A firm that rents out handling robots to makers of solar modules needs a six-axis industrial robot arm on its own pedestal, with a gripper for framed modules. The robot takes a module from one conveyor, holds it upright before a tester and lays it level on another. It may touch the module only on its back. Each unit changes halls several times a year, is set up by different crews and gets knocked and driven into its ends of travel. The control cabinet is supplied separately.

The maker has machining, gear cutting, grinding, sheet-metal, welding and paint shops, and buys castings, forgings, mouldings, heat treatment, drives and electrical parts.

| Need | Target or limit |
|---|---|
| Volume | 300 a year |
| Payload at the tool face | 50 kg, its centre up to 100 mm ahead |
| Module today | 1,310 x 790 mm, 14 kg |
| Reach, middle of foot to tool face | at least 2,150 mm, with no dead sector |
| Half turn, outstretched, full payload | 2.0 s at most |
| Module turned in its own plane | 300° either way |
| Conveyor height | 900 mm |
| Floor | eight M20 anchors on an 800 mm circle; foot within 1,000 mm diameter |
| Tool face | ISO 9409-1-100-6-M8 |
| Complete mass | 1,100 kg at most |
| Moving the arm | fork truck, tines 120 x 40 mm |
| Supply | 400 V three-phase, 7 kW; works' compressed air |
| Protection | IP54 |
| Power failure | every axis holds the full payload |
| Runaway into an end of travel | no large part damaged |
| Works cost without cabinet | €32,000 at most |

---

**Load cases**

The shoulder is worst off with the arm level. I estimate the upper arm at 150 kg, the elbow with its box at 80, the forearm at 25 and the wrist at 22. With the payload's centre 2.18 m out, the moment is 9.81 x (150 x 0.44 + 80 x 0.88 + 25 x 1.38 + 22 x 1.88 + 50 x 2.18) = 3,150 N m. The elbow needs about 980 N m, roll and bend about 160 each. Outstretched, the inertia about the vertical axis is about 730 kg m².

**Layout**

1. **Two long links.** The links are 350 mm of shoulder offset, 880, 1,000 and 200 mm: 2,430 mm of reach.

2. **The shoulder at 1,220 mm.** Laying a module on a 900 mm conveyor puts the wrist's centre about 308 mm higher, at 1,208. A 680 mm pedestal brings the shoulder level with it, so no reach is lost to height.

3. **No balancer.** A spring or parallel link would relieve the shoulder but add joints to maintain. A 21 N m motor through 200:1 gives about 3,550 N m. At 180:1 it would give 3,200, a margin under 2 %, which is less than the error in the estimated masses. The higher ratio costs a tenth of the speed: 99°/s instead of 110.

4. **Heavy drives kept inward.** Motor 3 sits 312 mm above the shoulder and drives the elbow by belt. On the elbow axis its 9.5 kg would add 53 N m, over an eighth of the shoulder's margin. Motors 4 to 6 sit at the elbow, so no motor cable crosses the roll axis.

**Torque, axis by axis**

All six motors and reducers are bought. Three motor sizes cover the arm, which serves the cost aim. I assume 76 to 85 % efficiency.

| Axis | Needed, N m | Motor gives, N m | Reducer rated, N m |
|---|---|---|---|
| Turret | 2,700 peak | 50 x 150: 6,400 peak | 1,960; drive limited to 4,900 peak |
| Shoulder | 3,150 | 21 x 200: 3,550 | 3,720 |
| Elbow | 980 | 10 x 148: 1,250 | 1,600 |
| Roll | 160 | 2.8 x 90: 200 | 265 |
| Bend | 160 | 2.8 x 100: 220 | 410 |
| Flange | 25, load 50 mm off centre | 2.8 x 66: 140 | 167 |

**Iron inboard, aluminium outboard**

5. Base, turret and upper arm are ductile iron: their stops meet crash forces of tens of kilonewtons, and they should yield before they crack. In the base, which takes the turret's 50 kN, plain cast iron would crack first. At 7,000 N m the beam, about 250 x 140 with 11 mm walls, sees only some 14 MPa. From the elbow outward the castings are A356, because each kilogram at the elbow costs the shoulder 8.6 N m.

6. All eight castings are sand-cast. At 300 a year, metal moulds of this size would have to be paid off over few pieces. Sand asks for draft, cored rooms and 4 mm of stock on machined faces.

**A wrist that folds**

7. Axes 5 and 6 are driven by two nested shafts through the hollow roll reducer. The inner one runs at 3,325 rpm. As a 28 x 2 tube on bearings 926 mm apart it whirls at about 5,200 rpm; a solid 15 mm bar would whirl at about 2,100.

8. Mitre gears and three spur gears in one cheek carry the drive round the bend axis. At 120° the neck clears the housing by 100 x sin 60° - 49 - 34.5 = 3 mm. With 90 mm between the outer gears they would collide, so the flange stands 200 mm out.

9. One cheek hangs on the bend reducer's bearings, the other on a thin bearing 150 mm away. The payload's 147 N m puts 1.0 kN on that bearing, rated 15 kN.

10. Spur gears are 16MnCr5, hobbed and hardened, with unground flanks. Their 0.10 mm of backlash a mesh lies ahead of the reducers: at 25 mm radius and 57:1 it is 0.004° at the flange for each of three meshes. Leaving out flank grinding serves the cost aim.

**Ends of travel that give way**

11. Axes 1 to 3 end on turned aluminium cups that fold and are replaced. An outstretched turret at 130°/s brings ½ x 730 x 2.27² = 1.9 kJ. Its cup, folding at an estimated 50 kN over 0.7 of 58 mm, takes 2.0 kJ. A drive that still pushes, with 4,900 N m at 234 mm or 21 kN, adds 0.85 kJ over that stroke: too much.

12. A fixed stop would leave a dead sector. The turret therefore pushes a slider, which meets its stop only at 182° either way.

**Holding the module**

13. Eight 80 mm suction cups, 170 N each, give 1,360 N against the module's 137 N. Upright, friction alone carries it: at rest a coefficient of 0.12 is enough; the grip in a fast turn has to be tested. Clamping the frame would reach round to the front. The rails are hollow and carry the vacuum. The pump rides on the turret. Gripper and feed-through weigh about 12 kg, so some 38 kg is left for modules.

**Cables, hoses and sealing**

14. The harness lies in a 1.43 m spiral in the base and rises through axis 1; half a turn twists it 126° per metre. A conduit follows the upper arm. Tool lines hang in two loops from the elbow.

15. Hoses would wind up round the flange, so a rotary feed-through with a slip ring carries air and signals.

16. Lip seals and sealed bearings close the gear chambers. Gaskets, a split harness seal and a bottom cover close the connector room.

**Moving house**

17. Four pockets on the turret take the two tines. Two are 128 x 48 mm inside. The other two are screwed on from inside, and their M12 heads stand 12 mm into them; a width of 128 mm would leave 116 mm for a 120 mm tine, so these two are 140 mm wide. Nothing stands below the base's mounting face, so the wired arm can stand on a pallet.

**Making**

- Castings: milled, bored and drilled in jigs.
- Pedestal: laser-cut S235 plates and two folded halves, welded; the top is faced afterwards.
- Covers and brackets: laser-cut, bent or rolled where needed.
- Shafts, cups, caps and cartridges: turned; the shafts' bearing seats and the seal lands ground.
- Rails, keepers and the two narrower fork pockets: sawn from stock and drilled where needed.
- The two wider fork pockets: 152 x 60 mm outside, which isn't a stock tube; two halves laser-cut and folded from 6 mm plate, then welded. Their inner corners, drawn at 3 mm, need about 9 mm for that.
- Bought: motors, reducers, bearings, mitre gears, belt, pulleys, seals, pump, feed-through, valve, suction cups, connectors.

**Assembly and service**

1. On an open stand, fit reducer 1 and the slider stop to the base, then turret, gears and motor 1.
2. Add reducer 2, motor 2, stop block and upper arm.
3. Add reducer 3, elbow, motor 3 and belt; a jack screw tightens it.
4. Add reducer 4, forearm, gears and motor 4.
5. Build the nested shafts on the bench, slide them in from the front and clamp them with the wrist body. Add motors 5 and 6.
6. Add the tilting housing, cartridges, reducers 5 and 6 and tool flange.
7. Fit pump, box and gripper, lay the harness, close the covers.
8. Lower the arm onto the pedestal's pins and screw it down. Fill with grease, set the zeros with a two-pin gauge and test the brakes.

**Check against the brief**

- Volume: the chosen processes suit 300 a year, and no piece needs a metal mould; the shop hours still have to be worked out.
- Payload: to be tested. The shoulder has 3,550 - 3,150 = 400 N m, or 13 %, to spare for the error in the estimated masses and for the parts still to be added below, which cost it at least 8.6 N m a kilogram.
- Reach: met, 2,430 mm, ±180°.
- Half turn: to be tested; 180° at 130°/s plus 0.34 s of acceleration gives 1.7 s.
- Module turn: missed with the tool lines as they hang. The joint turns ±360°, but with the module level under the forearm its corners have to pass the hanging tool lines.
- Conveyor height: missed likewise. The joints reach it, but the tool lines, up to 2.6 m long between ends about 1 m apart, hang below the conveyor's top and have to stay clear of its side and of the module. Even with one end straight above the other they hang (2.6 - 1) / 2 = 0.8 m below the hand, and the module only 0.3 m. The lines must be shortened, and a spring retractor on the elbow must take up what slack is left; its travel, and their clearance from a turning module, have to be tested over all of roll and bend.
- Floor: met, foot 900 mm across, anchors on 800.
- Tool face: met, six M8 on 100 mm, 63 mm pilot, 8 mm dowel hole.
- Mass: 905 kg estimated; to be weighed.
- Tines: met, 128 x 48 mm clear in all four pockets; in the two with screw heads, 140 - 12 = 128 mm.
- Supply: to be tested. The motors add up to 14.5 kW, so 7 kW holds only as an average over the cycle. The works' air, for blow-off, has its coupling.
- IP54: to be tested.
- Power failure: to be tested; the shoulder's brake holds 40 x 200 = 8,000 N m against 3,150. The suction cups aren't shown to hold: the valve must stay on grip without current, and how long the pump's check valve keeps the vacuum has to be measured.
- Runaway: missed at the wrist. The bend axis has no buffer, and about 3° past its limit the housing strikes the neck, if the gripper or a module hasn't struck the forearm before; the roll axis has no stop either, so it can strain the tool lines. Bend needs folding cups that stop it before gripper or module meets the forearm, so its 120° shrink; whether the 90° for a level module under a level forearm remain has to be checked. Roll needs cups at a fixed stop, which leaves it less than half a turn either way instead of 210°: enough, as bend works both ways. Axes 1 to 3 miss as well if their drives push on at peak torque: 2.7, 1.6 and 0.67 kJ against the cups' 2.0, 1.5 and 0.46. They need longer cups, with room for them, and then a test, as their folding forces are hand estimates.
- Cost: not costed; quotes and shop hours must be set against the €32,000 before release. Sand castings, three motor sizes and unground gear flanks serve it.

Weak spots I accept: the turret's cups can be changed only with the turret lifted, and the elbow's only with the elbow off. Motors 2 and 3 can't give top speed and rated torque together for long. Motors 5 and 6 must turn to cancel the motion of the axes before them. The elbow's only brake is in its motor, so a torn belt lets the forearm drop. That I don't accept: reducer 3's input needs its own spring-applied brake, well above 980 / 111 = 8.8 N m, and a speed sensor that closes it when the belt tears, since motor 3's resolver can't see that. Both need a deeper belt cover, which the harness must clear. The model that follows has neither this brake nor the other changes called for above, and all of them hold up its release.

design.py (build123d, millimetres) builds the pieces and their assembly, and ends with product, the parts list, where each made piece names the folder of its shop programs. Its other words: bodies: what moves as one, the first standing still; joins: how the copies of a body hold; joints: a tree, each at 0 in the pose drawn; stops: copies that meet at the end of a range; couples: gears, screws, belts and cables; order: each copy with the way it comes from, and how far; show: about six seconds of the product at work; stands: false if it is held, hung or bolted down; mounted: what a wall, door or bench holds; yearly: how many are made in a year; spec: the ratings, loads, sizes and flows of such a product; drives: what moves each axis; tools: tool points with their payload; harnesses: wires and cables with their ends, holds and runs, cut to length. Part 1 of 6:

FILE: design.py
"""Six-axis module-handling robot, 50 kg, on a welded pedestal, with vacuum pump and gripper."""
import math
from collections import defaultdict, namedtuple
from functools import cache

from build123d import *


# ---------------------------------------------------------------- kinds of size
X, Y, Z = Vector(1, 0, 0), Vector(0, 1, 0), Vector(0, 0, 1)
PITCH = {3: 0.5, 4: 0.7, 5: 0.8, 6: 1, 8: 1.25, 10: 1.5, 12: 1.75, 13.16: 1.337, 16: 2, 20: 2.5}
CLEAR = {3: 3.4, 4: 4.5, 5: 5.5, 6: 6.6, 8: 9, 10: 11, 12: 13.5, 16: 17.5, 20: 22}
HEAD = {3: 5.5, 4: 7, 5: 8.5, 6: 10, 8: 13, 10: 16, 12: 18, 16: 24, 20: 30}
SOCKET = {3: 2.5, 4: 3, 5: 4, 6: 5, 8: 6, 10: 8, 12: 10, 16: 14, 20: 17}
COUNTERSINK = 2.24  # ISO 10642: the head across, in diameters
KEY = {12: (4, 1.8), 14: (5, 2.3), 15: (5, 2.3), 24: (8, 3.3), 30: (8, 3.3)}  # DIN 6885: width, depth in the hub
LOOSE_KEY = {12: ("Small key", 4, 14, 2.5), 15: ("Key", 5, 14, 3), 24: ("Pulley key", 7, 28, 4), 30: ("Large key", 7, 18, 4)}  # piece, height, length, depth in the shaft
G14 = 13.16  # ISO 228 G1/4
PLAY = 0.04  # off every pilot and sliding shaft
TIGHT, PRESS = 0.01, 0.03  # interference of small bearings (k5, N7), and of large bearings and hubs
MILLED = 0.1  # more play in the seats of bought units that are too large for the boring head
LEAD_IN = 0.8
SLIP = 0.02  # play of a keyed hub that slides on, and of a floating bearing's outer ring (H7)
STOCK = 4  # on machined faces of castings
DRAFT = 1.5  # the patternmaker's fillets in the castings' inside corners are left off
# Screws of the reducers and of the end stops are class 12.9. Every screw, set screw and fitting is set with a sealing threadlocker, and the faces that close
# a gear chamber with flange sealant. Each chamber has an inlet and an outlet for its grease

Bore = namedtuple("Bore", "name floor d height rough kind", defaults=(0, "clear"))  # kind: clear, fit or face
Flat = namedtuple("Flat", "name floor length width height cutter")
Holes = namedtuple("Holes", "name mouth points d depth kind sink", defaults=("through", None))
Turned = namedtuple("Turned", "start outside inside groove cone flare", defaults=((), None, None, None))  # steps of (diameter, up to z); cone, flare: radial, long
Groove = namedtuple("Groove", "d land low width")  # for a circlip, in a shaft or bore of the land's diameter
Motor = namedtuple("Motor", "side length flange pilot spigot pcd screw shaft stub socket grams label")
Reducer = namedtuple("Reducer", "flange body carrier length seat case_ring carrier_ring input grams label")
Ring = namedtuple("Ring", "pcd count screw tapped")
Pin = namedtuple("Pin", "d length round diamond")
Gear = namedtuple("Gear", "teeth face blank bore set_screw cuts", defaults=(None, ()))
Mitre = namedtuple("Mitre", "module teeth face front hub end bore set_screw", defaults=(None,))
# ISO 2338. Where a pilot or a round dowel already centres two pieces, the pin that clocks them is a diamond pin
DOWEL, SMALL_DOWEL, BASE_DOWEL = Pin(8, 16, "Dowel", "Diamond pin"), Pin(5, 12, "Small dowel", "Small diamond pin"), Pin(12, 24, "Base dowel", "Base diamond pin")


def at(origin, up=Z, along=None):
    """A work plane."""
    return Plane(origin, along or (Y if abs(Vector(up).X) > 0.999 else X), up)


def flip(plane):
    return Plane(plane.origin, plane.x_dir, -plane.z_dir)


def polar(radius, degrees):
    return radius * math.cos(math.radians(degrees)), radius * math.sin(math.radians(degrees))


def circle_of(pcd, count, start=None):
    return [polar(pcd / 2, (180 / count if start is None else start) + 360 * k / count) for k in range(count)]


def grid(length, width):
    return [(i * length / 2, j * width / 2) for i, j in ((-1, -1), (1, -1), (1, 1), (-1, 1))]


def ring_points(ring):
    """Nine screws stand in threes, in the posts of a carrier."""
    if ring.count == 9:
        return [polar(ring.pcd / 2, 120 * post + 20 * k) for post in range(3) for k in (-1, 0, 1)]
    return circle_of(ring.pcd, ring.count)


def carrier_dowel(unit, mouth):
    """The hole that clocks a link on its reducer."""
    d, depth = (8, 9) if unit.carrier_ring.screw > 6 else (5, 7.5)
    return Holes("carrier dowel", mouth, [(-unit.carrier_ring.pcd / 2, 0)], d, depth, "ream")


def gauge_hole(point, outward):
    """One on each side of a joint: a two-pin gauge enters both at the joint's zero, where the resolver's count is set."""
    return Holes("gauge hole", at(point, outward), [(0, 0)], 6, 5, "ream")


def buffer_thread(seat):
    return Holes("buffer screw", seat, [(0, 0)], BUFFER_SCREW[0], BUFFER_SCREW[1] - 1, "tap")


def grease_port(point, outward, wall, kind="tap through"):
    return Holes("grease port", Plane(point, z_dir=outward), [(0, 0)], G14, wall, kind)


# ---------------------------------------------------------------- axes and pose
PEDESTAL_H = 680
SHOULDER_H = 540
SHOULDER_OFFSET = 350
UPPER_ARM = 880
FOREARM = 1000
FLANGE_REACH = 200
POSE = {"turret": 63, "shoulder": -6, "elbow": 120, "roll": 65, "bend": 39, "flange": -67}
LIMITS = {"turret": (-180, 180), "shoulder": (-70, 135), "elbow": (-120, 150), "roll": (-210, 210), "bend": (-120, 120), "flange": (-360, 360)}
OVERRUN = 2  # degrees from the controller's limits of axes 1 to 3 to their buffers
# The buffers are aluminium cups. They bear their drive's peak torque without folding; in a runaway they fold at an even force over 0.7 of their wall, and are then replaced.
# Axes 1, 2 and 3 bring 1850, 730 and 300 J at full speed and load; their cups fold at 50, 60 and 30 kN and take 2050, 1500 and 460 J
BUFFER_D, BUFFER_WALL, BUFFER_FLOOR, BUFFER_EDGE, BUFFER_SCREW, FOLDED_D = 40, 2.5, 4, 0.1, (8, 16), 56
TURRET_BUFFER_L, SHOULDER_BUFFER_L, ELBOW_BUFFER_L, ELBOW_BUFFER_FOOT = 62, 40, 43, 32
SHOULDER_BUFFER_D, SHOULDER_BUFFER_WALL = 34, 3  # the whole rim lands on the stop block, which stands clear of the hub
TURRET_BUFFER, SHOULDER_BUFFER = (Turned(0, [(d, length)], [(CLEAR[BUFFER_SCREW[0]], BUFFER_FLOOR), (d - 2 * wall, length)])
                                  for d, wall, length in ((BUFFER_D, BUFFER_WALL, TURRET_BUFFER_L), (SHOULDER_BUFFER_D, SHOULDER_BUFFER_WALL, SHOULDER_BUFFER_L)))
ELBOW_BUFFER = Turned(0, [(25, 31), (ELBOW_BUFFER_FOOT, ELBOW_BUFFER_L)], [(0, 9), (21, ELBOW_BUFFER_L)])  # its solid end meets the pin; it is screwed down through its foot
ELBOW_BUFFER_SCREW = Holes("screw", at((ELBOW_BUFFER_FOOT / 2, 0, ELBOW_BUFFER_L - 6), X), [(0, 0)], CLEAR[4], ELBOW_BUFFER_FOOT, "through", (7.5, 27.5))

# ---------------------------------------------------------------- bought drives
LARGE = Motor(142, 240, 14, 130, 3.5, 165, 10, 24, 50, 26, 18000, "AC servo motor 142, 4.5 kW 400 V, 21 N m, peak 50, brake 40 N m, resolver, PTC thermistor")
MEDIUM = Motor(105, 255, 12, 95, 3, 115, 8, 24, 50, 21, 9500, "AC servo motor 105, 2.5 kW 400 V, 10 N m, peak 25, brake 18 N m, resolver, PTC thermistor")
SMALL = Motor(76, 170, 9, 60, 2.5, 85, 5, 14, 30, 21, 3600, "AC servo motor 76, 1 kW 400 V, 2.8 N m, peak 8, brake 5 N m, resolver, PTC thermistor")
# A reducer's output face is z = 0; seat: its flange from, to
R1 = Reducer(370, 320, 270, 125, (-90, -60), Ring(345, 16, 12, False), Ring(220, 12, 12, True), (136, 90, -125, 36), 52000, "hollow cycloidal reducer 200, 37.5 to 1, 1960 N m")
R2 = Reducer(295, 250, 214, 128, (-115, -85), Ring(272, 30, 10, True), Ring(165, 12, 16, True), (38, 24, -132, -12), 42000, "cycloidal reducer 380, 200 to 1, 3720 N m")
R3 = Reducer(238, 200, 166, 96, (-64, -40), Ring(219, 16, 10, False), Ring(122, 9, 12, False), (24, 0, -146, -10), 20000, "cycloidal reducer 160, 111 to 1, 1600 N m")
R4 = Reducer(181, 150, 130, 76, (-58, -40), Ring(166, 12, 8, False), Ring(100, 9, 8, False), (64, 40, -96, -4), 8500, "hollow cycloidal reducer 27, 37.5 to 1, 265 N m")
R5 = Reducer(164, 136, 116, 60, (-48, -34), Ring(150, 12, 6, False), Ring(100, 9, 6, False), (30, 0, -63, 22), 6300, "cycloidal reducer 42, 59 to 1, 410 N m")
R6 = Reducer(142, 114, 96, 44, (-26, -14), Ring(128, 12, 6, False), Ring(80, 12, 6, True), (15, 0, -69, -6), 3800, "cycloidal reducer 20, 57 to 1, 167 N m")
INPUT_RING = {R1: Ring(120, 6, 6, True), R4: Ring(52, 6, 5, True)}
INPUT_FACE = {R1: at((0, 0, R1.input[3])), R4: at((0, 0, R4.input[2]), -Z)}
INPUT_COLLAR = (-27, -22)
INPUT_KEYS = {R3: -128, R5: 4, R6: -57.5}  # middle of each key
INPUT_SHOULDERS = {R5: (38, -16, -13), R6: (20, -49, -45)}  # behind the mitre gears: diameter, from, to
HUB_RECESS = (54, -17)  # in the carrier of reducer 5
CAP_RING = Ring(184, 6, 5, True)  # in the back of reducer 3

# ---------------------------------------------------------------- pedestal
PLATE_T, TOP_PLATE_T = 25, 23  # the top plate is faced after welding
FLOOR_PLATE_D, TOP_PLATE_D, PLATE_HOLE_D = 900, 696, 420
ANCHORS = circle_of(800, 8, 0)
COLUMN_FLATS, COLUMN_T, COLUMN_BEND_R = 610, 10, 15
COLUMN_H = PEDESTAL_H - PLATE_T - TOP_PLATE_T
COLUMN_LINE = [(0, -COLUMN_FLATS / 2), *(polar(COLUMN_FLATS / 2 / math.cos(math.pi / 8), a) for a in (-67.5, -22.5, 22.5, 67.5)), (0, COLUMN_FLATS / 2)]
FEET = (45, 135, 225, 315)
FOOT_SCREWS = [polar(330, foot + side) for foot in FEET for side in (-8, 8)]
BASE_DOWELS = [(0, -326), (0, 326)]
FLOOR_PLATE_CUTS = [Holes("anchor holes", at((0, 0, PLATE_T)), ANCHORS, CLEAR[20], PLATE_T)]
TOP_PLATE_CUTS = [Holes("clamping holes", at((0, 0, PLATE_T)), circle_of(460, 8), CLEAR[8], PLATE_T),
                  Holes("base screws", at((0, 0, TOP_PLATE_T)), FOOT_SCREWS, 16, TOP_PLATE_T, "tap through"),
                  Holes("dowels", at((0, 0, TOP_PLATE_T)), BASE_DOWELS, BASE_DOWEL.d, 14, "ream")]
TOP_PLATE_LAND = 540  # faced from this diameter outward

# ---------------------------------------------------------------- base: +x toward the connectors
BASE_H, DRUM_R, DRUM_WALL, SKIRT_R, SKIRT_H, FOOT_R, FOOT_H = 275, 314, 14, 345, 61, 358, 20
DECK_Z, DECK_T = 188, 18
PLINTH_X, PLINTH_W = 360, 316
WINDOW_W, WINDOW_Z = 280, (78, 166)
TURRET_Z = BASE_H + 3
PILOT = 6
R1_IN_BASE = at((0, 0, TURRET_Z + PILOT))
FOOT_POCKET = [(-96, 70), (-72, FOOT_H, 16), (72, FOOT_H, 16), (96, 70)]
SUMP_R, SUMP_Z, SUMP_WALL, DRAIN_ANGLE = 164, 142, 17, 150  # under reducer 1, with a cored way to the outside
TUBE_SEAL = (80, 100, 10)
# The room under the deck houses the harness's spiral, and is sealed with the connector housing: a cover on a gasket shuts it, sunk above the mounting face
BOTTOM_SEAT, BOTTOM_COVER, BOTTOM_FLANGE, BOTTOM_SCREWS = at((0, 0, 8), -Z), (604, 3), (271, 24), circle_of(588, 12)  # diameter, thickness; inner radius, top
GASKET_W, BOTTOM_GASKET, FRAME_GASKET = 10, (3, 2), (6, 4)  # foam strip: its thickness, and the depth of its rebate
CLIP_ANGLE = -60
BASE_CLIP = at((*polar(240, CLIP_ANGLE), 60), -Z, (*polar(1, CLIP_ANGLE - 90), 0))  # on a boss under a rib
# The drag stop: the turret's dog pushes a slider until one of its two buffers meets the trough's end, so that axis 1 passes half a turn each way
DRAG_R, DRAG_PIN, DRAG_PIN_Z, DOG_T, SLIDER = 234, (30, 100), 6, 30, (80, 50, 75)
DRAG_TRAVEL = (DOG_T + DRAG_PIN[0]) / 2 / math.cos(math.radians(OVERRUN)) + DRAG_R * math.tan(math.radians(OVERRUN))
SLIDER_ENDS = [at((side * SLIDER[0] / 2, 0, SLIDER[2] - SLIDER[1] / 2), X * side) for side in (-1, 1)]
SLIDER_CUTS = [Bore("pin seat", at((0, 0, DRAG_PIN_Z)), DRAG_PIN[0] - TIGHT, SLIDER[2] - DRAG_PIN_Z, 0, "fit")]
SLIDER_JIG = [buffer_thread(seat) for seat in SLIDER_ENDS]
GUIDE, TROUGH_FLOOR = (SLIDER[0] + 2 * DRAG_TRAVEL, SLIDER[1] + 0.4, SLIDER[2] + 0.3), at((-DRAG_R, 0, DECK_Z + 2), Z, Y)
TROUGH_END, TROUGH_W, TROUGH_END_WALL = GUIDE[0] / 2 + TURRET_BUFFER_L, 92, 22
FOLD_ROOMS = [Flat("room for the folds", TROUGH_FLOOR.shift_origin(TROUGH_FLOOR.origin + Y * side * (TROUGH_END - TURRET_BUFFER_L / 2)), TURRET_BUFFER_L, FOLDED_D + STOCK, GUIDE[2] + STOCK, 20) for side in (-1, 1)]
KEEPER, KEEPER_Y, KEEPER_SCREWS = (144, 30, 12), 34, [(x, 0) for x in range(-60, 61, 24)]
KEEPER_CUTS = [Holes("screws", at((0, 0, KEEPER[2])), KEEPER_SCREWS, CLEAR[8], KEEPER[2], "countersunk through")]
BASE_EARTH, LOCK_WASHER = at((255, -105, 135), X), (11, 6.4, 0.7)  # DIN 6798 A, pressed flat
SUPPLY_EARTH = at((330, PLINTH_W / 2 - 3, 40), Y)
# Both earth screws sit on milled faces, kept free of paint, which run out on the side where the wire leaves
EARTH_SEATS = [Flat("supply earth seat", SUPPLY_EARTH.shift_origin(SUPPLY_EARTH.origin + X * 12), 48, 20, STOCK, 16),
               Flat("earth lug seat", BASE_EARTH.shift_origin(BASE_EARTH.origin - Z * 2), 48, 26, STOCK, 20)]
FRAME_R, FRAME_T, FRAME_ANGLE, FRAME_Z = 315, 2, 37, (63, 266)  # it comes off under the fork pockets at any angle of the turret
FRAME_SCREWS = [(side * a, z) for side in (-1, 1) for a, z in ((33, 95), (33, 218), (27, 258), (12, 258))]  # angle, height
FRAME_WINDOW_ANGLE = math.degrees(math.asin(WINDOW_W / 2 / FRAME_R))
FRAME_SEAM = (31, 246, 2)  # between the top strip and each side strip: from this angle outward, height, width
BASE_CUTS = [
    Bore("underside", at((0, 0, 0), -Z), 810, STOCK + 1, 560, "face"),
    Holes("dowels", at((0, 0, 0), -Z), BASE_DOWELS, BASE_DOWEL.d, 12, "ream"),
    Bore("cover seat", BOTTOM_SEAT, BOTTOM_COVER[0] + 4, BOTTOM_SEAT.origin.Z, 2 * BOTTOM_FLANGE[0], "face"),
    Bore("gasket rebate", BOTTOM_SEAT.offset(-BOTTOM_GASKET[1]), 2 * (BOTTOM_FLANGE[0] + GASKET_W + 4), BOTTOM_GASKET[1], 2 * BOTTOM_FLANGE[0], "face"),
    Holes("cover screws", BOTTOM_SEAT, BOTTOM_SCREWS, 6, 9, "tap"),
    Bore("rim", at((0, 0, BASE_H)), 660, STOCK, 570, "face"),
    Bore("reducer seat", R1_IN_BASE.offset(R1.seat[0]), R1.flange + 3, STOCK, 300, "face"),
    Bore("reducer pilot", R1_IN_BASE.offset(R1.seat[0] - 26), R1.body + 3 * MILLED, 26, R1.body - 10, "fit"),
    Bore("seal seat", at((0, 0, SUMP_Z - 12)), TUBE_SEAL[1], 12, 90, "fit"),
    Flat("keeper seat", TROUGH_FLOOR.offset(GUIDE[2]), KEEPER[0] + 16, TROUGH_W + 10, STOCK, 20),
    Flat("guide", TROUGH_FLOOR, GUIDE[0] + 40, GUIDE[1], GUIDE[2] + STOCK, 20), *FOLD_ROOMS,
    Holes("keeper screws", TROUGH_FLOOR.offset(GUIDE[2]), [(x, side * KEEPER_Y) for side in (-1, 1) for x, _ in KEEPER_SCREWS], 8, 21, "tap"),
    Holes("reducer screws", R1_IN_BASE.offset(R1.seat[0]), ring_points(R1.case_ring), 12, 24, "tap")]
FRAME_HOLES = [Holes("frame screw", at((*polar(FRAME_R, a), z), (*polar(1, a), 0), Z), [(0, 0)], 6, 22, "tap through") for a, z in FRAME_SCREWS]
DECK_HOLES = Holes("clamping holes", at((0, 0, DECK_Z)), [polar(250, side * angle) for angle in (48, 80, 100, 135) for side in (-1, 1)], G14, DECK_T, "tap through")  # plugged
# What enters the gap under the turret drains off the deck to the outside; the middle hole also empties the trough
DECK_DRAINS = [Holes("deck drain", at((*polar(DRUM_R, angle), floor + 4.3), (*polar(1, angle), 0), Z), [(0, 0)], 8, depth)
               for angle, floor, depth in ((130, DECK_Z, 30), (180, TROUGH_FLOOR.origin.Z, 64), (230, DECK_Z, 30))]
BASE_JIG = [DECK_HOLES, *DECK_DRAINS, Holes("foot screws", at((0, 0, FOOT_H)), FOOT_SCREWS, CLEAR[16], FOOT_H), *FRAME_HOLES,
            *(Holes("earth screw", seat, [(0, 0)], 6, 12, "tap") for seat in (BASE_EARTH, SUPPLY_EARTH)), Holes("clip screw", BASE_CLIP, [(0, 0)], 6, 12, "tap"),
            grease_port((*polar(DRUM_R - 1, DRAIN_ANGLE), SUMP_Z + 8), (*polar(1, DRAIN_ANGLE), 0), 20), gauge_hole((0, DRUM_R - 3.8, BASE_H - 20), Y)]

HOUSING_W, HOUSING_T = 310, 2
PANEL_LINE = [(260, FRAME_Z[0]), (358, FRAME_Z[0]), (436, 86), (370, 246), (260, 246)]  # outside of floor, chin, panel and roof, x and z; every seam is welded tight
PANEL_DOWN = (Vector(PANEL_LINE[2][0], 0, PANEL_LINE[2][1]) - Vector(PANEL_LINE[3][0], 0, PANEL_LINE[3][1])).normalized()
PANEL = at((PANEL_LINE[3][0], 0, PANEL_LINE[3][1]), PANEL_DOWN.cross(Y), PANEL_DOWN)
PORTS = [(84, y) for y in (-44, 6, 56, 106)]  # spare, tool, resolvers, motors
INSERTS = {"tool": ("Signal", 1, 72, 10), "resolvers": ("Signal", 2, 72, 10), "motors": ("Power", 1, 40, 16)}  # kind, copy, contacts, amps
PORT_CUTOUT, PORT_SCREWS = (82, 35), grid(103, 32)  # heavy-duty size 16 B
SMALL_PLUGS, LARGE_PLUG, AIR_PORTS = [(40, -124), (40, -92)], (124, -104), [(72, -126), (72, -94)]
EARTH_SCREWS = [(309, 92), (309, 131)]

# ---------------------------------------------------------------- turret: the arm reaches toward -x
DISC_R, DISC_H, DISC_DECK = 319, 52, 16
RING_R, RING_BORE_R, RING_END, RING_FLOOR, RING_SEAM = 165, 153, -240, -115, -4
RING_SINK, RING_BLEND = 11, 10
RIB, RIBS = [(-280, 14), (-316, 14, 8), (-432, 128), (-280, 128)], (20, 58, 76)  # under the ring: the first to, the second from, to
REAR_LUG = (336, 30, 10, 46)  # reach, half width, from, to
CHEEK_Y, CHEEK_T = -222, 16
COLLAR_R, COLLAR_H, CHAMBER_R, CHAMBER_FLOOR = 172, 82, 150, 32
AXIS_2 = Vector(-SHOULDER_OFFSET, 0, SHOULDER_H - TURRET_Z)
TURRET_ROWS = [(30, -304, -72, -216), (114, -410, -192, -388), (345, -410, -192, -388)]  # z, front x, its corner's y, cheek's front x
TURRET_BACK = [(205, CHEEK_Y), (296, -85), (300, 0)]
TURRET_TOP = [(-215, 341), (120, 154), (330, 122)]
GEAR_COVER_T, MOTOR_1_OFFSET = 15, 120
COVER_SCREWS = [polar(161, a) for a in (-50, -10, 30, 70, 110, 150, 190, 230)]
COVER_DOWELS = [polar(161, a) for a in (10, 170)]
R2_FACE_Y = 30
R2_IN_TURRET = at(AXIS_2 + Y * R2_FACE_Y, Y)
MOTOR_1 = at((0, -MOTOR_1_OFFSET, COLLAR_H + GEAR_COVER_T), -Z)
MOTOR_2 = at(AXIS_2 + Y * RING_FLOOR, Y)
RING_CABLE_HOLE = at(AXIS_2 + Y * -165, X)
PUMP_SEAT_Z, PUMP_PLATE_T = 50, 10
PUMP_PLATE_SCREWS = [(x, -258) for x in (-105, -35, 35, 105)]
TURRET_CLIPS = [at((165, 205, PUMP_SEAT_Z), Z, (*polar(1, 145), 0)), at((-45, 238, PUMP_SEAT_Z), Z, (*polar(1, -45), 0))]
POST_SEAT = at((248, 36, PUMP_SEAT_Z))
POST_LINE, POST_W, POST_T, POST_SCREWS, POST_CLIP_Z = [(-22, 165), (-22, 0), (18, 0)], 50, 6, [(0, -14), (0, 14)], 148
POST_CLIP = at((POST_LINE[0][0], 0, POST_CLIP_Z), -X, -Z)
POST_CUTS = [Holes("foot screws", at((0, 0, 0), -Z), POST_SCREWS, CLEAR[6], POST_T), Holes("clip screw", POST_CLIP, [(0, 0)], 6, POST_T, "tap through")]
TURRET_EARTH = at((240, -30, PUMP_SEAT_Z))
POCKET_W, POCKET_H, POCKET_WALL, POCKET_L, POCKET_R = 140, 60, 6, 76, 9
SCREWED_POCKET_W = POCKET_W + 12  # the heads of its M12 screws stand inside, beside the tine
POCKET_X, POCKET_PAD_Y, POCKET_SCREWS = (-106, 102), 320, [(-18, 0), (18, 0)]
# A pair for each tine. The near pair is welded under the pump plate, which is screwed to deck and pads in one milled plane, and stands clear of the pads' raw ends.
# The far pair is screwed to milled pads, through holes for the driver
NEAR_POCKETS, POCKET_SEATS = ([at((x, side * POCKET_PAD_Y, PUMP_SEAT_Z - POCKET_H / 2), Y * side) for x in POCKET_X] for side in (-1, 1))
NEAR_PAD, FAR_PAD, POCKET_GAP = (100, -18, 37), (55, -17, 31), 3  # length, from, to
PAD_SCREWS = [(x + across, 17 - POCKET_PAD_Y) for x in POCKET_X for across, _ in POCKET_SCREWS]
POCKET_BACK = at((0, SCREWED_POCKET_W / 2, 0), Y)
POCKET_CUTS = [Holes("screws", POCKET_BACK, POCKET_SCREWS, CLEAR[12], POCKET_WALL), Holes("access holes", flip(POCKET_BACK).offset(SCREWED_POCKET_W), POCKET_SCREWS, HEAD[12] + 3, POCKET_WALL)]
# Two buffers on the upper arm's hub meet the two faces of a block on the deck. Angles about axis 2, from +x upward
BUFFER_R, BUFFER_Y, STOP_FACES, BUFFER_WEB = 204, 200, (-60, -50), (102, 166, 14)  # the web ties both lugs inside the arm: from z, to z, thickness
STOP_BLOCK, STOP_SCREWS = (282, 46, 40), [(x, 0) for x in (188, 224, 260)]  # tail's end behind axis 2, height, thickness
STOP_PANEL = (122, 36, 28)  # the deck is thicker under the block, from hub to rim: middle angle, span, thickness
STOP_SEAT = at((AXIS_2.X, BUFFER_Y, PUMP_SEAT_Z))
STOP_FOOT = at((0, 0, STOP_BLOCK[2] / 2), -Y)
STOP_BLOCK_CUTS = [Holes("screws", STOP_FOOT, STOP_SCREWS, CLEAR[16], STOP_BLOCK[1])]
TURRET_CUTS = [
    Bore("underside", at((0, 0, 0), -Z), 660, STOCK, 560, "face"),
    Bore("hub face", at((0, 0, 0), -Z), 360, STOCK, 140, "face"),
    Bore("carrier pilot", at((0, 0, PILOT), -Z), R1.carrier + MILLED, PILOT, 150, "fit"),
    Holes("carrier screws", at((0, 0, PILOT), -Z), ring_points(R1.carrier_ring), CLEAR[12], CHAMBER_FLOOR - PILOT + STOCK),
    Bore("cover seat", at((0, 0, COLLAR_H)), 2 * COLLAR_R + 4, STOCK, 280, "face"),
    Bore("screw seat", at((0, 0, CHAMBER_FLOOR)), 260, STOCK, 140, "face"),
    Holes("cover screws", at((0, 0, COLLAR_H)), COVER_SCREWS, 8, 18, "tap"),
    Holes("dowels", at((0, 0, COLLAR_H)), COVER_DOWELS, 8, 10, "ream"),
    Flat("pump seat", at((0, -292, PUMP_SEAT_Z)), 540, 100, 8, 80),
    Holes("pump plate screws", at((0, 0, PUMP_SEAT_Z)), PUMP_PLATE_SCREWS, 10, 16, "tap through"),
    Holes("pad screws", at((0, 0, PUMP_SEAT_Z)), PAD_SCREWS, 10, 23, "tap"),
    *(Flat("pocket pads", at((x, POCKET_PAD_Y + 12, 0)), POCKET_L + 44, 24, PUMP_SEAT_Z + 2, 20) for x in POCKET_X),
    *(Bore("clip seat", clip, 110, 8) for clip in TURRET_CLIPS),
    *(Holes("clip screw", clip, [(0, 0)], 6, 16, "tap through") for clip in TURRET_CLIPS),
    Bore("post seat", POST_SEAT, 72, 8),
    Holes("post screws", POST_SEAT, POST_SCREWS, 6, 16, "tap through"),
    Flat("earth seat", at(TURRET_EARTH.origin - Y * 14), 32, 60, 8, 20),
    Flat("stop seat", STOP_SEAT.shift_origin(STOP_SEAT.origin + X * (STOP_BLOCK[0] - 104)), 220, STOP_BLOCK[2] + 12, 8, 20),
    Bore("ring seam", at(AXIS_2 + Y * RING_SEAM, Y), 416, STOCK + 1, 280, "face"),
    Bore("reducer seat", R2_IN_TURRET.offset(R2.seat[0]), R2.flange + 3, STOCK + 4, 100, "face"),
    Bore("reducer pilot", R2_IN_TURRET.offset(R2.seat[0] - 14), R2.body + MILLED, 14, 100, "fit"),
    Bore("motor pilot", MOTOR_2, LARGE.pilot + MILLED, 16, LARGE.pilot - 1, "fit"),
    Bore("ring floor", flip(MOTOR_2).offset(1), 244, STOCK - 1, 100, "face"),
    Bore("motor seat", flip(MOTOR_2), 200, 1, 100, "face"),
    Bore("motor hole", flip(MOTOR_2).offset(-17), LARGE.pilot - 0.4, 17, 110, "fit"),
    Holes("motor screws", flip(MOTOR_2), circle_of(LARGE.pcd, 4), 10, 16, "tap through"),
    Holes("reducer screws", flip(MOTOR_2).offset(STOCK), ring_points(R2.case_ring), CLEAR[10], 34, "through", (17.5, RING_SINK))]
TURRET_JIG = [*(Holes("pocket screws", seat, POCKET_SCREWS, 12, 22, "tap") for seat in POCKET_SEATS), Holes("stop screws", STOP_SEAT, STOP_SCREWS, 16, STOP_PANEL[2], "tap through"),
              Holes("earth screw", TURRET_EARTH, [(0, 0)], 6, 16, "tap through"), carrier_dowel(R1, at((0, 0, PILOT), -Z)), grease_port(MOTOR_2.origin + Z * 88, -Y, 16),
              gauge_hole((0, DISC_R, 18), Y), gauge_hole(AXIS_2 + (0, -18, RING_R + 4.3), Z)]
GEAR_COVER_TOP = at((0, 0, GEAR_COVER_T))
FILL_PLUG, COVER_CLIP = (-110, -30), (-10, 110)
GEAR_COVER_CUTS = [
    Bore("tube seat", at((0, 0, 0)), 82, GEAR_COVER_T, 76, "fit"),
    Bore("motor pilot", at((0, -MOTOR_1_OFFSET, GEAR_COVER_T - 4)), LARGE.pilot + MILLED, 4, 50, "fit"),
    Holes("motor screws", at((0, -MOTOR_1_OFFSET, GEAR_COVER_T)), circle_of(LARGE.pcd, 4), 10, GEAR_COVER_T, "tap through"),
    Holes("cover screws", GEAR_COVER_TOP, COVER_SCREWS, CLEAR[8], GEAR_COVER_T),
    Holes("dowels", GEAR_COVER_TOP, COVER_DOWELS, 8, GEAR_COVER_T, "ream through"),
    Holes("clip screw", GEAR_COVER_TOP, [COVER_CLIP], 6, 9, "tap"),
    Holes("fill plug", GEAR_COVER_TOP, [FILL_PLUG], G14, GEAR_COVER_T, "tap through")]
GUARD_TUBE = Turned(-260, [(TUBE_SEAL[0], -220), (81.4, -GEAR_COVER_T), (82.06, 0), (90, 6)], [(70, 6)], cone=(2.3, 6), flare=(2, 8))  # DIN 3760 seal land
# A split seal grips the bundle in the tube's mouth; the gaps between its cables are filled with sealant there
HARNESS_SEAL = Turned(-30, [(GUARD_TUBE.inside[0][0] + 0.6, GUARD_TUBE.outside[-1][1]), (84, 12)], [(36, 12)], flare=(3, 6))
PUMP_PLATE = (284, 216, (-2, -352))
PUMP_AT, PUMP_FEET = (0, -392), grid(90, 70)

# ---------------------------------------------------------------- upper arm: z from the shoulder to the elbow
HUB_R, HEAD_R, ARM_NEAR, ARM_FAR, ARM_WALL = 180, 145, 140, 290, 11
HUB_GROOVES, HUB_WALL_Y, HUB_OPENING_R = (46, 90, 134, 178), 58, 115
ARM_ROWS = [(70, 146, 22), (160, 140, 64), (250, 134, 114), (340, 130, 137), (430, 126, 143), (520, 123, 144), (610, 120, 144), (700, 117, 144), (790, 114, 144), (UPPER_ARM, 111, 144)]  # z, half width, near face
BEAM_FAR, BEAM_EDGE_R = 282, 26
BELT_PITCH, BELT_TEETH, BELT_W, BELT_Y, BELT_CENTRES = 8, 170, 30, 258, 567.9  # HTD 8M
PULLEY_TEETH = (24, 32)
PULLEY_FACE, PULLEY_FLANGE_T = at((0, 0, BELT_W / 2 + 1)), 2  # the outer flanges are screwed on once the belt lies in the teeth
FLANGE_SCREWS = Holes("flange screws", PULLEY_FACE, circle_of(40, 3, 30), 4, 12, "tap")  # clear of the keyway and the set screw
MOTOR_3_Z = UPPER_ARM - BELT_CENTRES
SLIDE_Y, SLIDE_T, SLIDE = 225, 12, (164, 180)
SLIDE_SCREWS = grid(100, 150)
TENSION_BLOCK, TENSION_Y, JACK_L = (52, 16), 110, 40  # its jack screw pushes the slide
TENSION_SCREWS = [(-16, TENSION_Y), (16, TENSION_Y)]
JACK = Holes("jack screw", at((0, TENSION_Y + TENSION_BLOCK[1] / 2, SLIDE_T / 2), Y), [(0, 0)], 6, TENSION_BLOCK[1], "tap through")
TENSION_BLOCK_CUTS = [Holes("screws", at((0, 0, SLIDE_T)), TENSION_SCREWS, CLEAR[6], SLIDE_T), JACK]
WELL = (154, 122)
MOTOR_3 = at((0, SLIDE_Y, MOTOR_3_Z), Y, -X)
R3_FACE_Y = 130
R3_IN_ARM = at((0, R3_FACE_Y, UPPER_ARM), -Y)
ARM_SIDE = at((0, ARM_FAR, 0), Y, -X)  # its y runs up the arm
ARM_COVER_T, HUB_COVER_R = 8, 138
BELT_SEAT = (104, 198, 143)  # half width, lower end, radius at the head
BELT_WINDOW = (85, 218, 123)
BELT_COVER_SCREWS = [(0, 208), *((x, z) for x in (-95, 95) for z in (250, 410, 570, 730)), *((x, UPPER_ARM + z) for x, z in (polar(134, a) for a in (-15, 35, 90, 145, 195)))]
HUB_COVER_SCREWS = circle_of(254, 6, 0)
ARM_CLIPS = [(30, 235), (30, 495), (30, 755)]
# Motor 3's M17 plugs pass straight through the cover's hole, a duct that keeps cables and fingers from the belt, and the slide's notch
GROMMET_AT, GROMMET_D, GROMMET_HOLES = (60, MOTOR_3_Z), 32, (((4, 5), 9.5), ((4, -7), 5.4))  # place and diameter of each cable
DUCT, SLIDE_NOTCH = (45, 3, ARM_FAR - SLIDE_Y - SLIDE_T - 1), (53, 30)  # diameter, wall, length; from x, width
INPUT_SEAL, CAP_PORT_R = (24, 40, 7), 60
REDUCER_CAP = Turned(-4, [(R3.body + 8, 12)], [(R3.body, 0), (R3.carrier + 2, 3), (34, 5), (INPUT_SEAL[1], 12)])  # keeps the grease from the belt
REDUCER_CAP_CUTS = [Holes("screws", at((0, 0, 12)), ring_points(CAP_RING), CLEAR[5], 12), grease_port((0, CAP_PORT_R, 12), Z, 9)]
INSPECTION_D, INSPECTION_HOLES = 40, [(45, 600), (0, UPPER_ARM + CAP_PORT_R)]  # over the belt's span and the cap's port
BUFFER_SEATS = []
for face, limit, side in zip(STOP_FACES, LIMITS["shoulder"][::-1], (1, -1)):
    outward = Plane.XZ.from_local_coords(polar(1, face - limit - side * OVERRUN))
    BUFFER_SEATS.append(at(outward * BUFFER_R + Y * BUFFER_Y, outward.cross(Y) * side, outward).offset(-SHOULDER_BUFFER_L))
STOP_PIN, STOP_PIN_R, STOP_PIN_REACH = (20, 50), 116, 20  # a pin in the arm's head runs in a groove of the elbow, between two buffers
STOP_PIN_SEAT = at((-STOP_PIN_R, ARM_NEAR, UPPER_ARM), -Y)
UPPER_ARM_CUTS = [
    Flat("cover seats", at((0, ARM_FAR, 435), Y, Z), 1300, 330, STOCK, 40),
    Bore("screw seat", at((0, HUB_WALL_Y, 0), Y), 200, STOCK, 90, "face"),
    Holes("hub cover screws", ARM_SIDE, HUB_COVER_SCREWS, 6, 16, "tap through"),
    Holes("belt cover screws", ARM_SIDE, BELT_COVER_SCREWS, 6, 11, "tap"),
    Flat("slide seat", at((0, SLIDE_Y, MOTOR_3_Z), Y), 168, 186, STOCK, 20),
    Holes("slide screws", MOTOR_3, SLIDE_SCREWS, 8, 18, "tap"),
    Flat("block seat", at((0, SLIDE_Y, MOTOR_3_Z + TENSION_Y - 4), Y), 84, 56, STOCK, 20),
    Holes("block screws", MOTOR_3, TENSION_SCREWS, 6, 16, "tap"),
    Bore("reducer seat", flip(R3_IN_ARM.offset(R3.seat[1])), R3.flange + 3, STOCK, 180, "face"),
    Bore("reducer pilot", at((0, ARM_NEAR - 5, UPPER_ARM), Y), R3.body + MILLED, 35, R3.body - 10, "fit"),
    Holes("reducer screws", flip(R3_IN_ARM.offset(R3.seat[1])), ring_points(R3.case_ring), 10, 34, "tap through"),
    Bore("hub face", at((0, 0, 0), -Y), 380, STOCK, 230, "face"),
    Bore("head face", at((0, ARM_NEAR, UPPER_ARM), -Y), 310, STOCK, 180, "face"),
    Bore("hub recess", at((0, R2_FACE_Y - PILOT, 0), -Y), R2.body + 6, STOCK, 90, "face"),
    Bore("carrier pilot", at((0, R2_FACE_Y, 0), -Y), R2.carrier + MILLED, PILOT, 90, "fit"),
    Holes("carrier screws", at((0, R2_FACE_Y, 0), -Y), ring_points(R2.carrier_ring), CLEAR[16], HUB_WALL_Y - R2_FACE_Y)]
UPPER_ARM_JIG = [*map(buffer_thread, BUFFER_SEATS), Holes("stop pin", STOP_PIN_SEAT, [(0, 0)], STOP_PIN[0] - 2 * TIGHT, 34, "ream through"),
                 carrier_dowel(R2, at((0, R2_FACE_Y, 0), -Y)), grease_port((0, HUB_WALL_Y - 2, -30), Y, 12), gauge_hole((0, 20, HUB_R), Z), gauge_hole((HEAD_R, ARM_NEAR + 20, UPPER_ARM), X)]
SLIDE_CUTS = [
    Bore("motor pilot", at((0, 0, 0)), MEDIUM.pilot, SLIDE_T, MEDIUM.pilot - 4, "fit"),
    Holes("motor screws", at((0, 0, SLIDE_T)), circle_of(MEDIUM.pcd, 4), 8, SLIDE_T, "tap through")]
BELT_COVER_CUTS = [Holes("clip screws", at((0, 0, ARM_COVER_T)), ARM_CLIPS, 6, ARM_COVER_T, "tap through")]

# ---------------------------------------------------------------- elbow: +x from the forearm to the motors
BARREL_R, BARREL_FRONT, BARREL_BACK, ELBOW_HUB_R = 128, -138, 190, 134
BARREL, PAD_Z = at((0, 0, 0), X, (0, 1, -2)), 133
GEAR_BLOCK, GEAR_BLOCK_BLEND = (112, 188, 200), 8  # from x, to x, width
GEAR_SLOT = (124, 174, 134)
GEAR_CASE_SCREWS, GEAR_CASE_DOWELS, GEAR_CASE_JACKS = ([(x, y) for x in places for y in (-87, 87)] for places in ((128, 172), (155,), (144,)))
R4_FACE_X = 30
R4_IN_ELBOW = at((R4_FACE_X, 0, 0), -X)
ROLL_BEARING, ROLL_BEARING_X = (150, 190, 20), -90  # 61830; its outer ring floats, since the reducer locates the forearm
ROLL_SEAL, ROLL_SEAL_X = (200, 225, 15), -122
STOP_GROOVE, STOP_GROOVE_W = at((0, ARM_NEAR - STOP_PIN_REACH - 2, 0), Y), 25
# Each buffer lies along a chord of the pin's way, in a pocket whose end is the solid sector between the two
STOP_ANGLES, BUFFER_LEAN, BUFFER_LEVEL = [90 + limit + side * OVERRUN for limit, side in zip(LIMITS["elbow"], (-1, 1))], 10, STOP_GROOVE.offset(5)
ELBOW_BUFFER_SEATS, ELBOW_BUFFER_CUTS = [], []
for angle, side in zip(STOP_ANGLES, (-1, 1)):
    outward, chord = (BUFFER_LEVEL.from_local_coords(polar(1, angle + side * (BUFFER_LEAN + turn))) - BUFFER_LEVEL.origin for turn in (0, 90))
    ELBOW_BUFFER_SEATS.append(at(BUFFER_LEVEL.from_local_coords(polar(STOP_PIN_R, angle)) + chord * STOP_PIN[0] / 2, chord, Y))
    under = ELBOW_BUFFER_SEATS[-1].origin - Y * ELBOW_BUFFER_FOOT / 2
    ELBOW_BUFFER_CUTS += [Flat("buffer pocket", at(under + chord * (ELBOW_BUFFER_L / 2 - 1) + outward * 5, Y, chord), ELBOW_BUFFER_L + 2, ELBOW_BUFFER_FOOT + 20, R3_FACE_Y + PILOT - under.Y, 10),
                          Holes("buffer screw", at(under + chord * ELBOW_BUFFER_SCREW.mouth.origin.Z, Y), [(0, 0)], 4, 9, "tap")]
IDLER_DROP, MOTOR_4_DROP, WRIST_MOTOR_OFFSET = 120, 205, 54
MOTOR_PLATE_T, MOTOR_PLATE_R = 15, 136
MOTOR_X = BARREL_BACK + MOTOR_PLATE_T
MOTOR_PLATE_SCREWS, MOTOR_PLATE_DOWELS = [polar(117, a) for a in (-50, -15, 20, 60, 120, 160, 195, 230)], [(-117, 0), (117, 0)]
BOX_SEAT = at((30, -140, 74), -Y)
BOX_SCREWS = [(x, z) for x in (-112, 112) for z in (-52, -16)]
ELBOW_CLIPS = [at((-70, -34, PAD_Z), Z, X), at((140, 21, PAD_Z), Z, -X), at((20, 74, -PAD_Z), -Z, -X), at((-20, 90, PAD_Z + 5), Z, X)]
ELBOW_BACK = at((BARREL_BACK, 0, 0), X)
ELBOW_CUTS = [
    Bore("back face", ELBOW_BACK, 350, STOCK + 1, 190, "face"),
    Bore("reducer seat", flip(R4_IN_ELBOW.offset(R4.seat[1])), R4.flange + 3, STOCK, 130, "face"),
    Bore("reducer pilot", flip(R4_IN_ELBOW.offset(R4.seat[1] + 25)), R4.body + MILLED, 25, R4.body - 10, "fit"),
    Holes("reducer screws", flip(R4_IN_ELBOW.offset(R4.seat[1])), ring_points(R4.case_ring), 8, 24, "tap through"),
    Holes("plate screws", ELBOW_BACK, MOTOR_PLATE_SCREWS, 8, 20, "tap"),
    Holes("dowels", ELBOW_BACK, MOTOR_PLATE_DOWELS, 8, 10, "ream"),
    Holes("idler pin", ELBOW_BACK, [(0, -IDLER_DROP)], 12, 80, "ream"),
    Bore("front face", at((BARREL_FRONT, 0, 0), -X), 290, STOCK + 1, 200, "face"),
    Bore("seal seat", at((ROLL_SEAL_X, 0, 0), -X), ROLL_SEAL[1], 16, 180, "fit"),
    Bore("shoulder room", at((ROLL_BEARING_X - 22, 0, 0), -X), 206, 10, 180),
    Bore("bearing seat", at((ROLL_BEARING_X + 2, 0, 0), -X), ROLL_BEARING[1] + 2 * SLIP, 24, 170, "fit"),
    Bore("hub face", at((0, R3_FACE_Y + PILOT, 0), Y), 290, STOCK + 1, 66, "face"),
    Bore("carrier pilot", at((0, R3_FACE_Y, 0), Y), R3.carrier + MILLED, PILOT, 66, "fit"),
    Holes("carrier screws", at((0, R3_FACE_Y, 0), Y), ring_points(R3.carrier_ring), 12, 33, "tap"),
    carrier_dowel(R3, at((0, R3_FACE_Y, 0), Y)), *ELBOW_BUFFER_CUTS,
    Flat("gear case seat", at((150, 0, -PAD_Z), -Z, Y), 340, 106, STOCK + 1, 63),
    Flat("idler slot", at((sum(GEAR_SLOT[:2]) / 2, 0, -PAD_Z + 28), -Z, Y), GEAR_SLOT[2], GEAR_SLOT[1] - GEAR_SLOT[0], 28, 12),
    Holes("gear case screws", at((0, 0, -PAD_Z), -Z), GEAR_CASE_SCREWS, 8, 21, "tap"),
    Holes("gear case dowels", at((0, 0, -PAD_Z), -Z), GEAR_CASE_DOWELS, 8, 9, "ream"),
    Flat("box pads", BOX_SEAT.shift_origin((30, -140, 38)), 400, 100, STOCK, 63),
    Holes("box screws", BOX_SEAT, BOX_SCREWS, 6, 14, "tap"),
    *(Bore("clip seat", clip, 36, STOCK) for clip in ELBOW_CLIPS),
    *(Holes("clip screw", clip, [(0, 0)], 6, 11, "tap") for clip in ELBOW_CLIPS)]
ELBOW_OUTLET = STOP_GROOVE.from_local_coords(polar(1, sum(STOP_ANGLES) / 2 + 180)) - STOP_GROOVE.origin  # between the groove's ends
ELBOW_PORT = grease_port(ELBOW_OUTLET * ELBOW_HUB_R + Y * 120, ELBOW_OUTLET, 14, "tap")
ELBOW_JIG = [Holes("grease way", ELBOW_PORT.mouth, [(0, 0)], 10, 101), ELBOW_PORT, gauge_hole((0, 129, ELBOW_HUB_R), Z), gauge_hole((-122, 0, BARREL_R + 4), Z)]
MOTOR_4 = at((MOTOR_X, 0, -MOTOR_4_DROP), -X, Y)
MOTOR_5 = at((MOTOR_X, 0, WRIST_MOTOR_OFFSET), -X, Z)
MOTOR_6 = at((MOTOR_X, 0, -WRIST_MOTOR_OFFSET), -X, -Z)
GEAR_CASE_FLANGE, GEAR_CASE_SINK = 14, 7
# From x, to x, width, depth; the two middle steps are arched about the forearm. The last goes deepest, for the pinion
GEAR_CASE_STEPS = [(110, 188, 200, GEAR_CASE_FLANGE), (112, 160, 150, 61), (138, 196, 153, 79), (141, MOTOR_X + STOCK + 2, 88, 116)]
GEAR_CASE_CUTS = [
    Flat("joint face", at((160, 0, -PAD_Z), Z, Y), 340, 120, STOCK + 3, 63),
    Flat("step under the motor plate", at((204, 0, -PAD_Z - 9), Z, Y), 230, 30, 9, 20),
    Holes("dowels", at((0, 0, -PAD_Z)), GEAR_CASE_DOWELS, 8, GEAR_CASE_FLANGE, "ream through"),
    Holes("jacking threads", at((0, 0, -PAD_Z)), GEAR_CASE_JACKS, 5, GEAR_CASE_FLANGE, "tap through"),
    Flat("motor seat", at((MOTOR_X, 0, -195), X, Z), 260, 110, STOCK + 3, 63),
    Bore("motor pilot", flip(MOTOR_4).offset(-34), SMALL.pilot, 34, 0, "fit"),
    Holes("motor screws", flip(MOTOR_4), circle_of(SMALL.pcd, 4), 5, 14, "tap"),
    Holes("screws", at((0, 0, -PAD_Z - GEAR_CASE_FLANGE), -Z), GEAR_CASE_SCREWS, CLEAR[8], GEAR_CASE_FLANGE, "through", (14, GEAR_CASE_SINK))]
GEAR_CASE_JIG = [grease_port((164, 0, -PAD_Z - GEAR_CASE_STEPS[-1][3]), -Z, 12)]
STAYS = [(-43, -130), (43, -130), (-80, 80), (80, 80)]  # the upper two stand inside the guard
ELBOW_PLUG = (80, 0)
MOTOR_PLATE_TOP = at((0, 0, MOTOR_PLATE_T))

MOTOR_PLATE_CUTS = [
    *(Bore("motor pilot", at((0, side * WRIST_MOTOR_OFFSET, 0)), SMALL.pilot, MOTOR_PLATE_T, SMALL.pilot - 4, "fit") for side in (-1, 1)),
    Bore("room for the core gear", at((0, 0, 10), -Z), 40, 10),
    Holes("fill plug", MOTOR_PLATE_TOP, [ELBOW_PLUG], G14, MOTOR_PLATE_T, "tap through"),
    Holes("motor screws", MOTOR_PLATE_TOP, [(x, y + side * WRIST_MOTOR_OFFSET) for side in (-1, 1) for x, y in circle_of(SMALL.pcd, 4)], 5, MOTOR_PLATE_T, "tap through"),
    Holes("plate screws", MOTOR_PLATE_TOP, MOTOR_PLATE_SCREWS, CLEAR[8], MOTOR_PLATE_T),
    Holes("dowels", MOTOR_PLATE_TOP, MOTOR_PLATE_DOWELS, 8, MOTOR_PLATE_T, "ream through"),
    Holes("stays", MOTOR_PLATE_TOP, STAYS, 8, MOTOR_PLATE_T, "tap through")]
GUARD_R, GUARD_T, GUARD_L, GUARD_GAP, GUARD_CAP_T = 128, 1.5, 196, 22, 3  # the gap: degrees each side of the bottom
GUARD_HOLE, GUARD_ROWS, GUARD_COLUMNS = 7, (18, 12, 13), 53  # rows: first, pitch, count
GUARD_NOTCH = (64, 72)  # for the cables of motor 5
STAY = Turned(-13, [(8, -2), (6.2, 0), (14, GUARD_L)])
STAY_CUTS = [Holes("cap screw", at((0, 0, GUARD_L)), [(0, 0)], 6, 14, "tap"), Holes("hole for a tommy bar", at((0, 7, GUARD_L - 26), Y), [(0, 0)], 4, 14)]
BOX, BOX_WALL, BOX_LID, BOX_WINDOW, BOX_PLATE_T = (276, 138, 90), 2, 14, (226, 88), 6
BOX_PLATE = [(-138, -100, 5), (138, -100, 5), (138, 69, 5), (-105, 69, 3), (-105, 92, 5), (-138, 92, 5)]
BOX_CLIP = (-124, 81)
BOX_PLATE_CUTS = [Holes("clip screw", at((0, 0, BOX_PLATE_T)), [BOX_CLIP], 6, BOX_PLATE_T, "tap through")]
BOX_GLANDS, GLAND_Z = (-86, 4, 48), 52
BOARD, BOARD_Y, BOARD_SCREWS = (190, 60, 1.6), 26, grid(180, 50) + [(27, -25)]
BOARD_TERMINALS = {"J1": ("supply", -81, -23, 0, ("VIN", "GND")), "J2": ("commands", -1, -23, 0, ("GRIP", "BLOW", "GND")), "J3": ("feedback", 45, -23, 0, ("VACUUM", "GND")),
                   "J4": ("tool", -66, 25, -90, ("+24V", "GRIP_COIL", "GND", "VACUUM", "BLOW_COIL"))}  # label, pin 1's x and y, angle, nets

# ---------------------------------------------------------------- forearm: z from the reducer's face to the wrist
WRIST_SEAM = 165
FOREARM_L = FOREARM + R4_FACE_X - WRIST_SEAM
FOREARM_ROOT_R, FOREARM_TIP_R, FOREARM_WALL = 101, 93, 9
TUBE_BEARING = (30, 55, 13)  # 6006
NOSE_FLANGE_D = 120
WRIST_SCREWS = circle_of(164, 12, 0)
WRIST_DOWEL = polar(82, 15)
SEAL_SLEEVE = Turned(144, [(ROLL_SEAL[0], 170)], [(188, 170)], cone=(3.5, 7))  # DIN 3760 seal land, shrunk on
FOREARM_STEPS = [(146, 118), (ROLL_BEARING[0] + 2 * TIGHT, 140), (162, SEAL_SLEEVE.start), (SEAL_SLEEVE.inside[0][0] + 3 * PRESS, SEAL_SLEEVE.inside[0][1])]
DUST_COLLAR_R, DUST_COLLAR_T, ROOT_WALL = 116, 10, 32
FOREARM_CUTS = [
    Holes("carrier screws", at((0, 0, 0), -Z), ring_points(R4.carrier_ring), 8, 23, "tap"),
    carrier_dowel(R4, at((0, 0, 0), -Z)),
    Holes("wrist screws", at((0, 0, FOREARM_L)), WRIST_SCREWS, 8, 20, "tap"),
    Holes("wrist dowel", at((0, 0, FOREARM_L)), [WRIST_DOWEL], 8, 9, "ream")]
FOREARM_JIG = [gauge_hole((0, DUST_COLLAR_R, FOREARM_STEPS[-1][1] + DUST_COLLAR_T / 2), Y)]

# ---------------------------------------------------------------- wrist: +x toward the tool, y along axis 5
NECK_R, WRIST_BORE_R, WRIST_HUB_R, WRIST_FLANGE_T = 49, 43, 56, 15
R5_FACE_Y, CARTRIDGE_Y, GEAR_SPAN = 58, 50, 100
R5_AT = at((0, R5_FACE_Y, 0), -Y)
R6_AT = at((FLANGE_REACH - 14, 0, 0), X)
CARTRIDGE_SCREWS = circle_of(67, 6)
HUB_END_R, CARTRIDGE_BOSS_R, MITRE_DOME_R = 50, 46, 34.5  # cast walls round the two cartridges, which pass each other, and round the second mitre pair
CHEEK_IN, CHEEK_OUT, WRIST_COVER_T = 54, 98, 8
TILT_BEARING, CROSS_BEARING, IDLER_BEARING, NEEDLE_BEARING = (80, 100, 10), (15, 32, 9), (12, 28, 8), (15, 21, 12)
SMALL_NEEDLE_BEARING = (12, 16, 10)
WRIST_SIDE = at((0, -CHEEK_OUT, 0), -Y)
WRIST_COVER_R = (64, 53)
WRIST_COVER_SCREWS = [*(polar(58, a) for a in (90, 150, 210, 270)), (52, 52), (52, -52), *((GEAR_SPAN + x, y) for x, y in (polar(47, a) for a in (-75, 0, 75)))]
WRIST_DOWELS = [(26, 55.5), (26, -55.5)]
FRONT_BEARING_Z, REAR_BEARING_Z = 73, FOREARM + 15  # behind the wrist's centre; the front one locates the tube, the rear one floats
NOSE_SEAT = WRIST_SEAM - FRONT_BEARING_Z
NOSE = Turned(-6, [(NOSE_FLANGE_D - 3 * PLAY, 6), (70, NOSE_SEAT + 7)], [(49, NOSE_SEAT - TUBE_BEARING[2]), (TUBE_BEARING[1] - 2 * TIGHT, NOSE_SEAT + 7)],
              Groove(58, TUBE_BEARING[1], NOSE_SEAT, 2.15))  # DIN 472


def cartridge_seat(x, depth, kind):
    seat = at((x, -CARTRIDGE_Y, 0), -Y)
    return [Bore("cartridge pilot", seat.offset(-16), 56, 16, 46, "fit"), Holes("cartridge screws", seat, CARTRIDGE_SCREWS, 5, depth, kind)]


WRIST_BODY_CUTS = [
    Bore("flange face", at((-WRIST_SEAM, 0, 0), -X), 200, STOCK + 1, 70, "face"),
    Bore("nose pilot", at((6 - WRIST_SEAM, 0, 0), -X), NOSE_FLANGE_D, 6, 80, "fit"),
    Holes("flange screws", at((-WRIST_SEAM, 0, 0), -X), WRIST_SCREWS, CLEAR[8], WRIST_FLANGE_T),
    Holes("flange dowel", at((-WRIST_SEAM, 0, 0), -X), [(WRIST_DOWEL[0], -WRIST_DOWEL[1])], 8, 9, "ream"),
    Bore("reducer side", flip(R5_AT).offset(4), 144, STOCK, 70, "face"),
    Bore("carrier pilot", flip(R5_AT), R5.carrier + MILLED, 4, 80, "fit"),
    Holes("carrier screws", flip(R5_AT), ring_points(R5.carrier_ring), 6, 17, "tap"),
    carrier_dowel(R5, flip(R5_AT)),
    Bore("cartridge side", at((0, -CARTRIDGE_Y, 0), -Y), 124, STOCK, 40), *cartridge_seat(0, 15, "tap through")]
WRIST_BODY_JIG = [grease_port((0, 0, WRIST_HUB_R), Z, 13), gauge_hole((0, 28, WRIST_HUB_R), Z)]
